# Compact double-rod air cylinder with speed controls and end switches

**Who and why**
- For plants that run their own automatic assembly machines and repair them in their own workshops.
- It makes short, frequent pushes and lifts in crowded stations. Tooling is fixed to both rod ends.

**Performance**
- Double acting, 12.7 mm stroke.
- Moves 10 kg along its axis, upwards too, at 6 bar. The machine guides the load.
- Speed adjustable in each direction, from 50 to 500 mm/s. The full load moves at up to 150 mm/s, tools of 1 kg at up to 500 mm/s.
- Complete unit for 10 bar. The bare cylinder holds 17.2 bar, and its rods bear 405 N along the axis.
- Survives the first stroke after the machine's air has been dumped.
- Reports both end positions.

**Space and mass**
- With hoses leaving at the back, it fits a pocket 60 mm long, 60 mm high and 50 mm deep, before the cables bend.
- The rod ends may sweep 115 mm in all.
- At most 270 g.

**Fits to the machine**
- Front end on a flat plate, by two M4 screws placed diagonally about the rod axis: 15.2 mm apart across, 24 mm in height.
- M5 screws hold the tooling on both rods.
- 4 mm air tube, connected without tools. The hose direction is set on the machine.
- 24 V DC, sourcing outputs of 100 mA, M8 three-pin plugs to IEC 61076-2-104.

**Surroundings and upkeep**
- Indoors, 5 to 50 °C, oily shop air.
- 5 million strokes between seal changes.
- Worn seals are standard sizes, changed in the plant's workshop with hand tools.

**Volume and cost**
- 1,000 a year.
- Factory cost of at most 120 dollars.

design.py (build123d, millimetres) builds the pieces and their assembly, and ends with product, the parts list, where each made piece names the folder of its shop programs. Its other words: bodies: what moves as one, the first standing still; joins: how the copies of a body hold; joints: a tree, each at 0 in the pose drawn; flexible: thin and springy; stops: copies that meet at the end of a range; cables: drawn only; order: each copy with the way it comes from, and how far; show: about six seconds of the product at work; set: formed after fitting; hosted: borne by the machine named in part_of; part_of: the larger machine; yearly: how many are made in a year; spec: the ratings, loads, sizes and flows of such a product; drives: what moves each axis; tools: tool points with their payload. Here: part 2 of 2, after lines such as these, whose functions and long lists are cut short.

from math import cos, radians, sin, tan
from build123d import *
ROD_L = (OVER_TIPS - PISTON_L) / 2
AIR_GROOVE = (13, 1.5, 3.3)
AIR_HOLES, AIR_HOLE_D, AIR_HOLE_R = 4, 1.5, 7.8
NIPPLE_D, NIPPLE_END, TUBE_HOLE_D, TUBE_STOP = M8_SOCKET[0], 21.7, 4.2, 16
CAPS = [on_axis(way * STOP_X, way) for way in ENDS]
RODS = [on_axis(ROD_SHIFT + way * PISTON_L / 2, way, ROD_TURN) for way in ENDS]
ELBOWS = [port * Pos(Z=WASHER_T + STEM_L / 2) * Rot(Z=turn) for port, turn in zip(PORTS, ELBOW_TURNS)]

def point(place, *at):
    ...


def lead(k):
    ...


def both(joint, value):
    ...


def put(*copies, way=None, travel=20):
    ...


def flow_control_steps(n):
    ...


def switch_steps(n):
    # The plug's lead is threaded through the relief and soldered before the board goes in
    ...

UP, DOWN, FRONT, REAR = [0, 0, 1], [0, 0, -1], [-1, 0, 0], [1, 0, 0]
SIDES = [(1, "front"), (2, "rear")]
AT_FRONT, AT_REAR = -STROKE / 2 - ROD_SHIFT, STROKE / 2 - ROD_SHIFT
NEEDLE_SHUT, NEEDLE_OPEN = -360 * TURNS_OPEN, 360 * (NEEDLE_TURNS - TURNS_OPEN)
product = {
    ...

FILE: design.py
    # 235.5 mm2 of piston give 141 N at 6 bar, and 235 N at the fittings' 10 bar
    "drives": [{"joint": "rod.slide", "by": ["Body-1", "Piston-1"], "rated": 141, "peak": 235, "speed": 500, "brake": False}],
    # The payload acts along the rod, on the host's guide: 10 kg is 70% of the thrust at 6 bar; fast cycling takes 50% at most.
    # A bumper takes 0.2 J at every stroke (0.9 kN, 25% squeeze): 10 kg at 200 mm/s, three turns of the needle, or 1.6 kg at 500 mm/s.
    "tools": [{"on": "Front rod-1", "at": point(RODS[0], 0, 0, ROD_L), "payload_kg": 10}],
    # Air: 6 to 7 bar for the full payload (4 bar lift 6.7 kg) from the host's 5/2 valve, by 4 mm tube to each socket; the host's dump valve is the emergency stop.
    # 24 V DC (10 to 28 V), 110 mA a switch, from the host's input module: plug pin 1 brown +24 V, pin 3 blue 0 V.
    # Front switch: first lead, plug 1. Rear switch: second lead, plug 2. Pin 4 black is each one's sourcing (PNP) output, 100 mA, short-circuit proof.
    "cables": [lead(0), lead(1)],
    "order": [
        put("Body-1"),
        {"group": "front cap", "steps": [put("Front cap-1"), put("Rod seal-1", way=FRONT), put("Front cap seal-1", way=FRONT)]},
        put("@front cap", way=REAR, travel=55),
        put("Nose ring-1", way=FRONT),
        {"group": "rod", "steps": [put("Front rod-1"), *[put(copy, way=REAR, travel=30) for copy in ("Piston-1", "Piston seal-1", "Magnet-1", "Keeper-1", "Rear rod-1")],
                                   put("Bumper-1", way=FRONT, travel=40), put("Bumper-2", way=REAR, travel=40)]},
        put("@rod", way=REAR, travel=72),  # each rod passes its seal with a fitting sleeve over the flats
        {"group": "rear cap", "steps": [put("Rear cap-1"), put("Rod seal-2", way=REAR), put("Rear cap seal-1", way=REAR)]},
        put("@rear cap", way=REAR, travel=38),
        put("Circlip-1", way=REAR, travel=30),
        *flow_control_steps(1),
        *flow_control_steps(2),
        *switch_steps(1),
        *switch_steps(2),
        put("Label-1", way=[0, -1, 0]),
    ],
    "show": [
        {"move": {"front swivel": 35, "rear swivel": -35, "rod.turn": 90, **both("locknut", 180)}, "seconds": 0.7},
        {"move": both("needle", 1080), "seconds": 0.7},
        {"move": {"rod.slide": AT_FRONT}, "seconds": 0.5},
        {"move": {"rod.slide": AT_REAR}, "seconds": 0.5},
        {"move": {"rod.slide": AT_FRONT}, "seconds": 0.5},
        {"move": both("needle", 0), "seconds": 0.7},
        {"move": both("locknut", 0), "seconds": 0.3},
        {"move": {"rod.slide": AT_REAR}, "seconds": 1.5, "steady": True},
        {"move": {"rod.slide": 0, "rod.turn": 0, **both("swivel", 0)}, "seconds": 0.8},
    ],
    "spec": {
        "grams": 235,
        "volts": 24,
        "mates": [["Body-1", "M4"], ["Front rod-1", "M5"], ["Rear rod-1", "M5"], ["Plug sleeve-1", "M8x1"]],
        "loads": [{"in": "Body-1", "bar": 17.2}, {"joint": "rod.slide", "newtons": 405}],  # the bare cylinder's rating; the fittings are rated 10 bar
        # The exhaust, which the needles meter; supply air passes the cup seals at any setting
        "flows": [{"of": "air", "bar": 6, "in": point(CAPS[n - 1], AIR_HOLE_R, 0, AIR_GROOVE[1] / 2), "out": point(ELBOWS[n - 1], TUBE_STOP + 1, 0, 0),
                   "open": {f"{end} needle": NEEDLE_OPEN}, "shut": {f"{end} needle": NEEDLE_SHUT, f"{end} locknut": -NEEDLE_SHUT}, "bore": 1} for n, end in SIDES],
    },
}
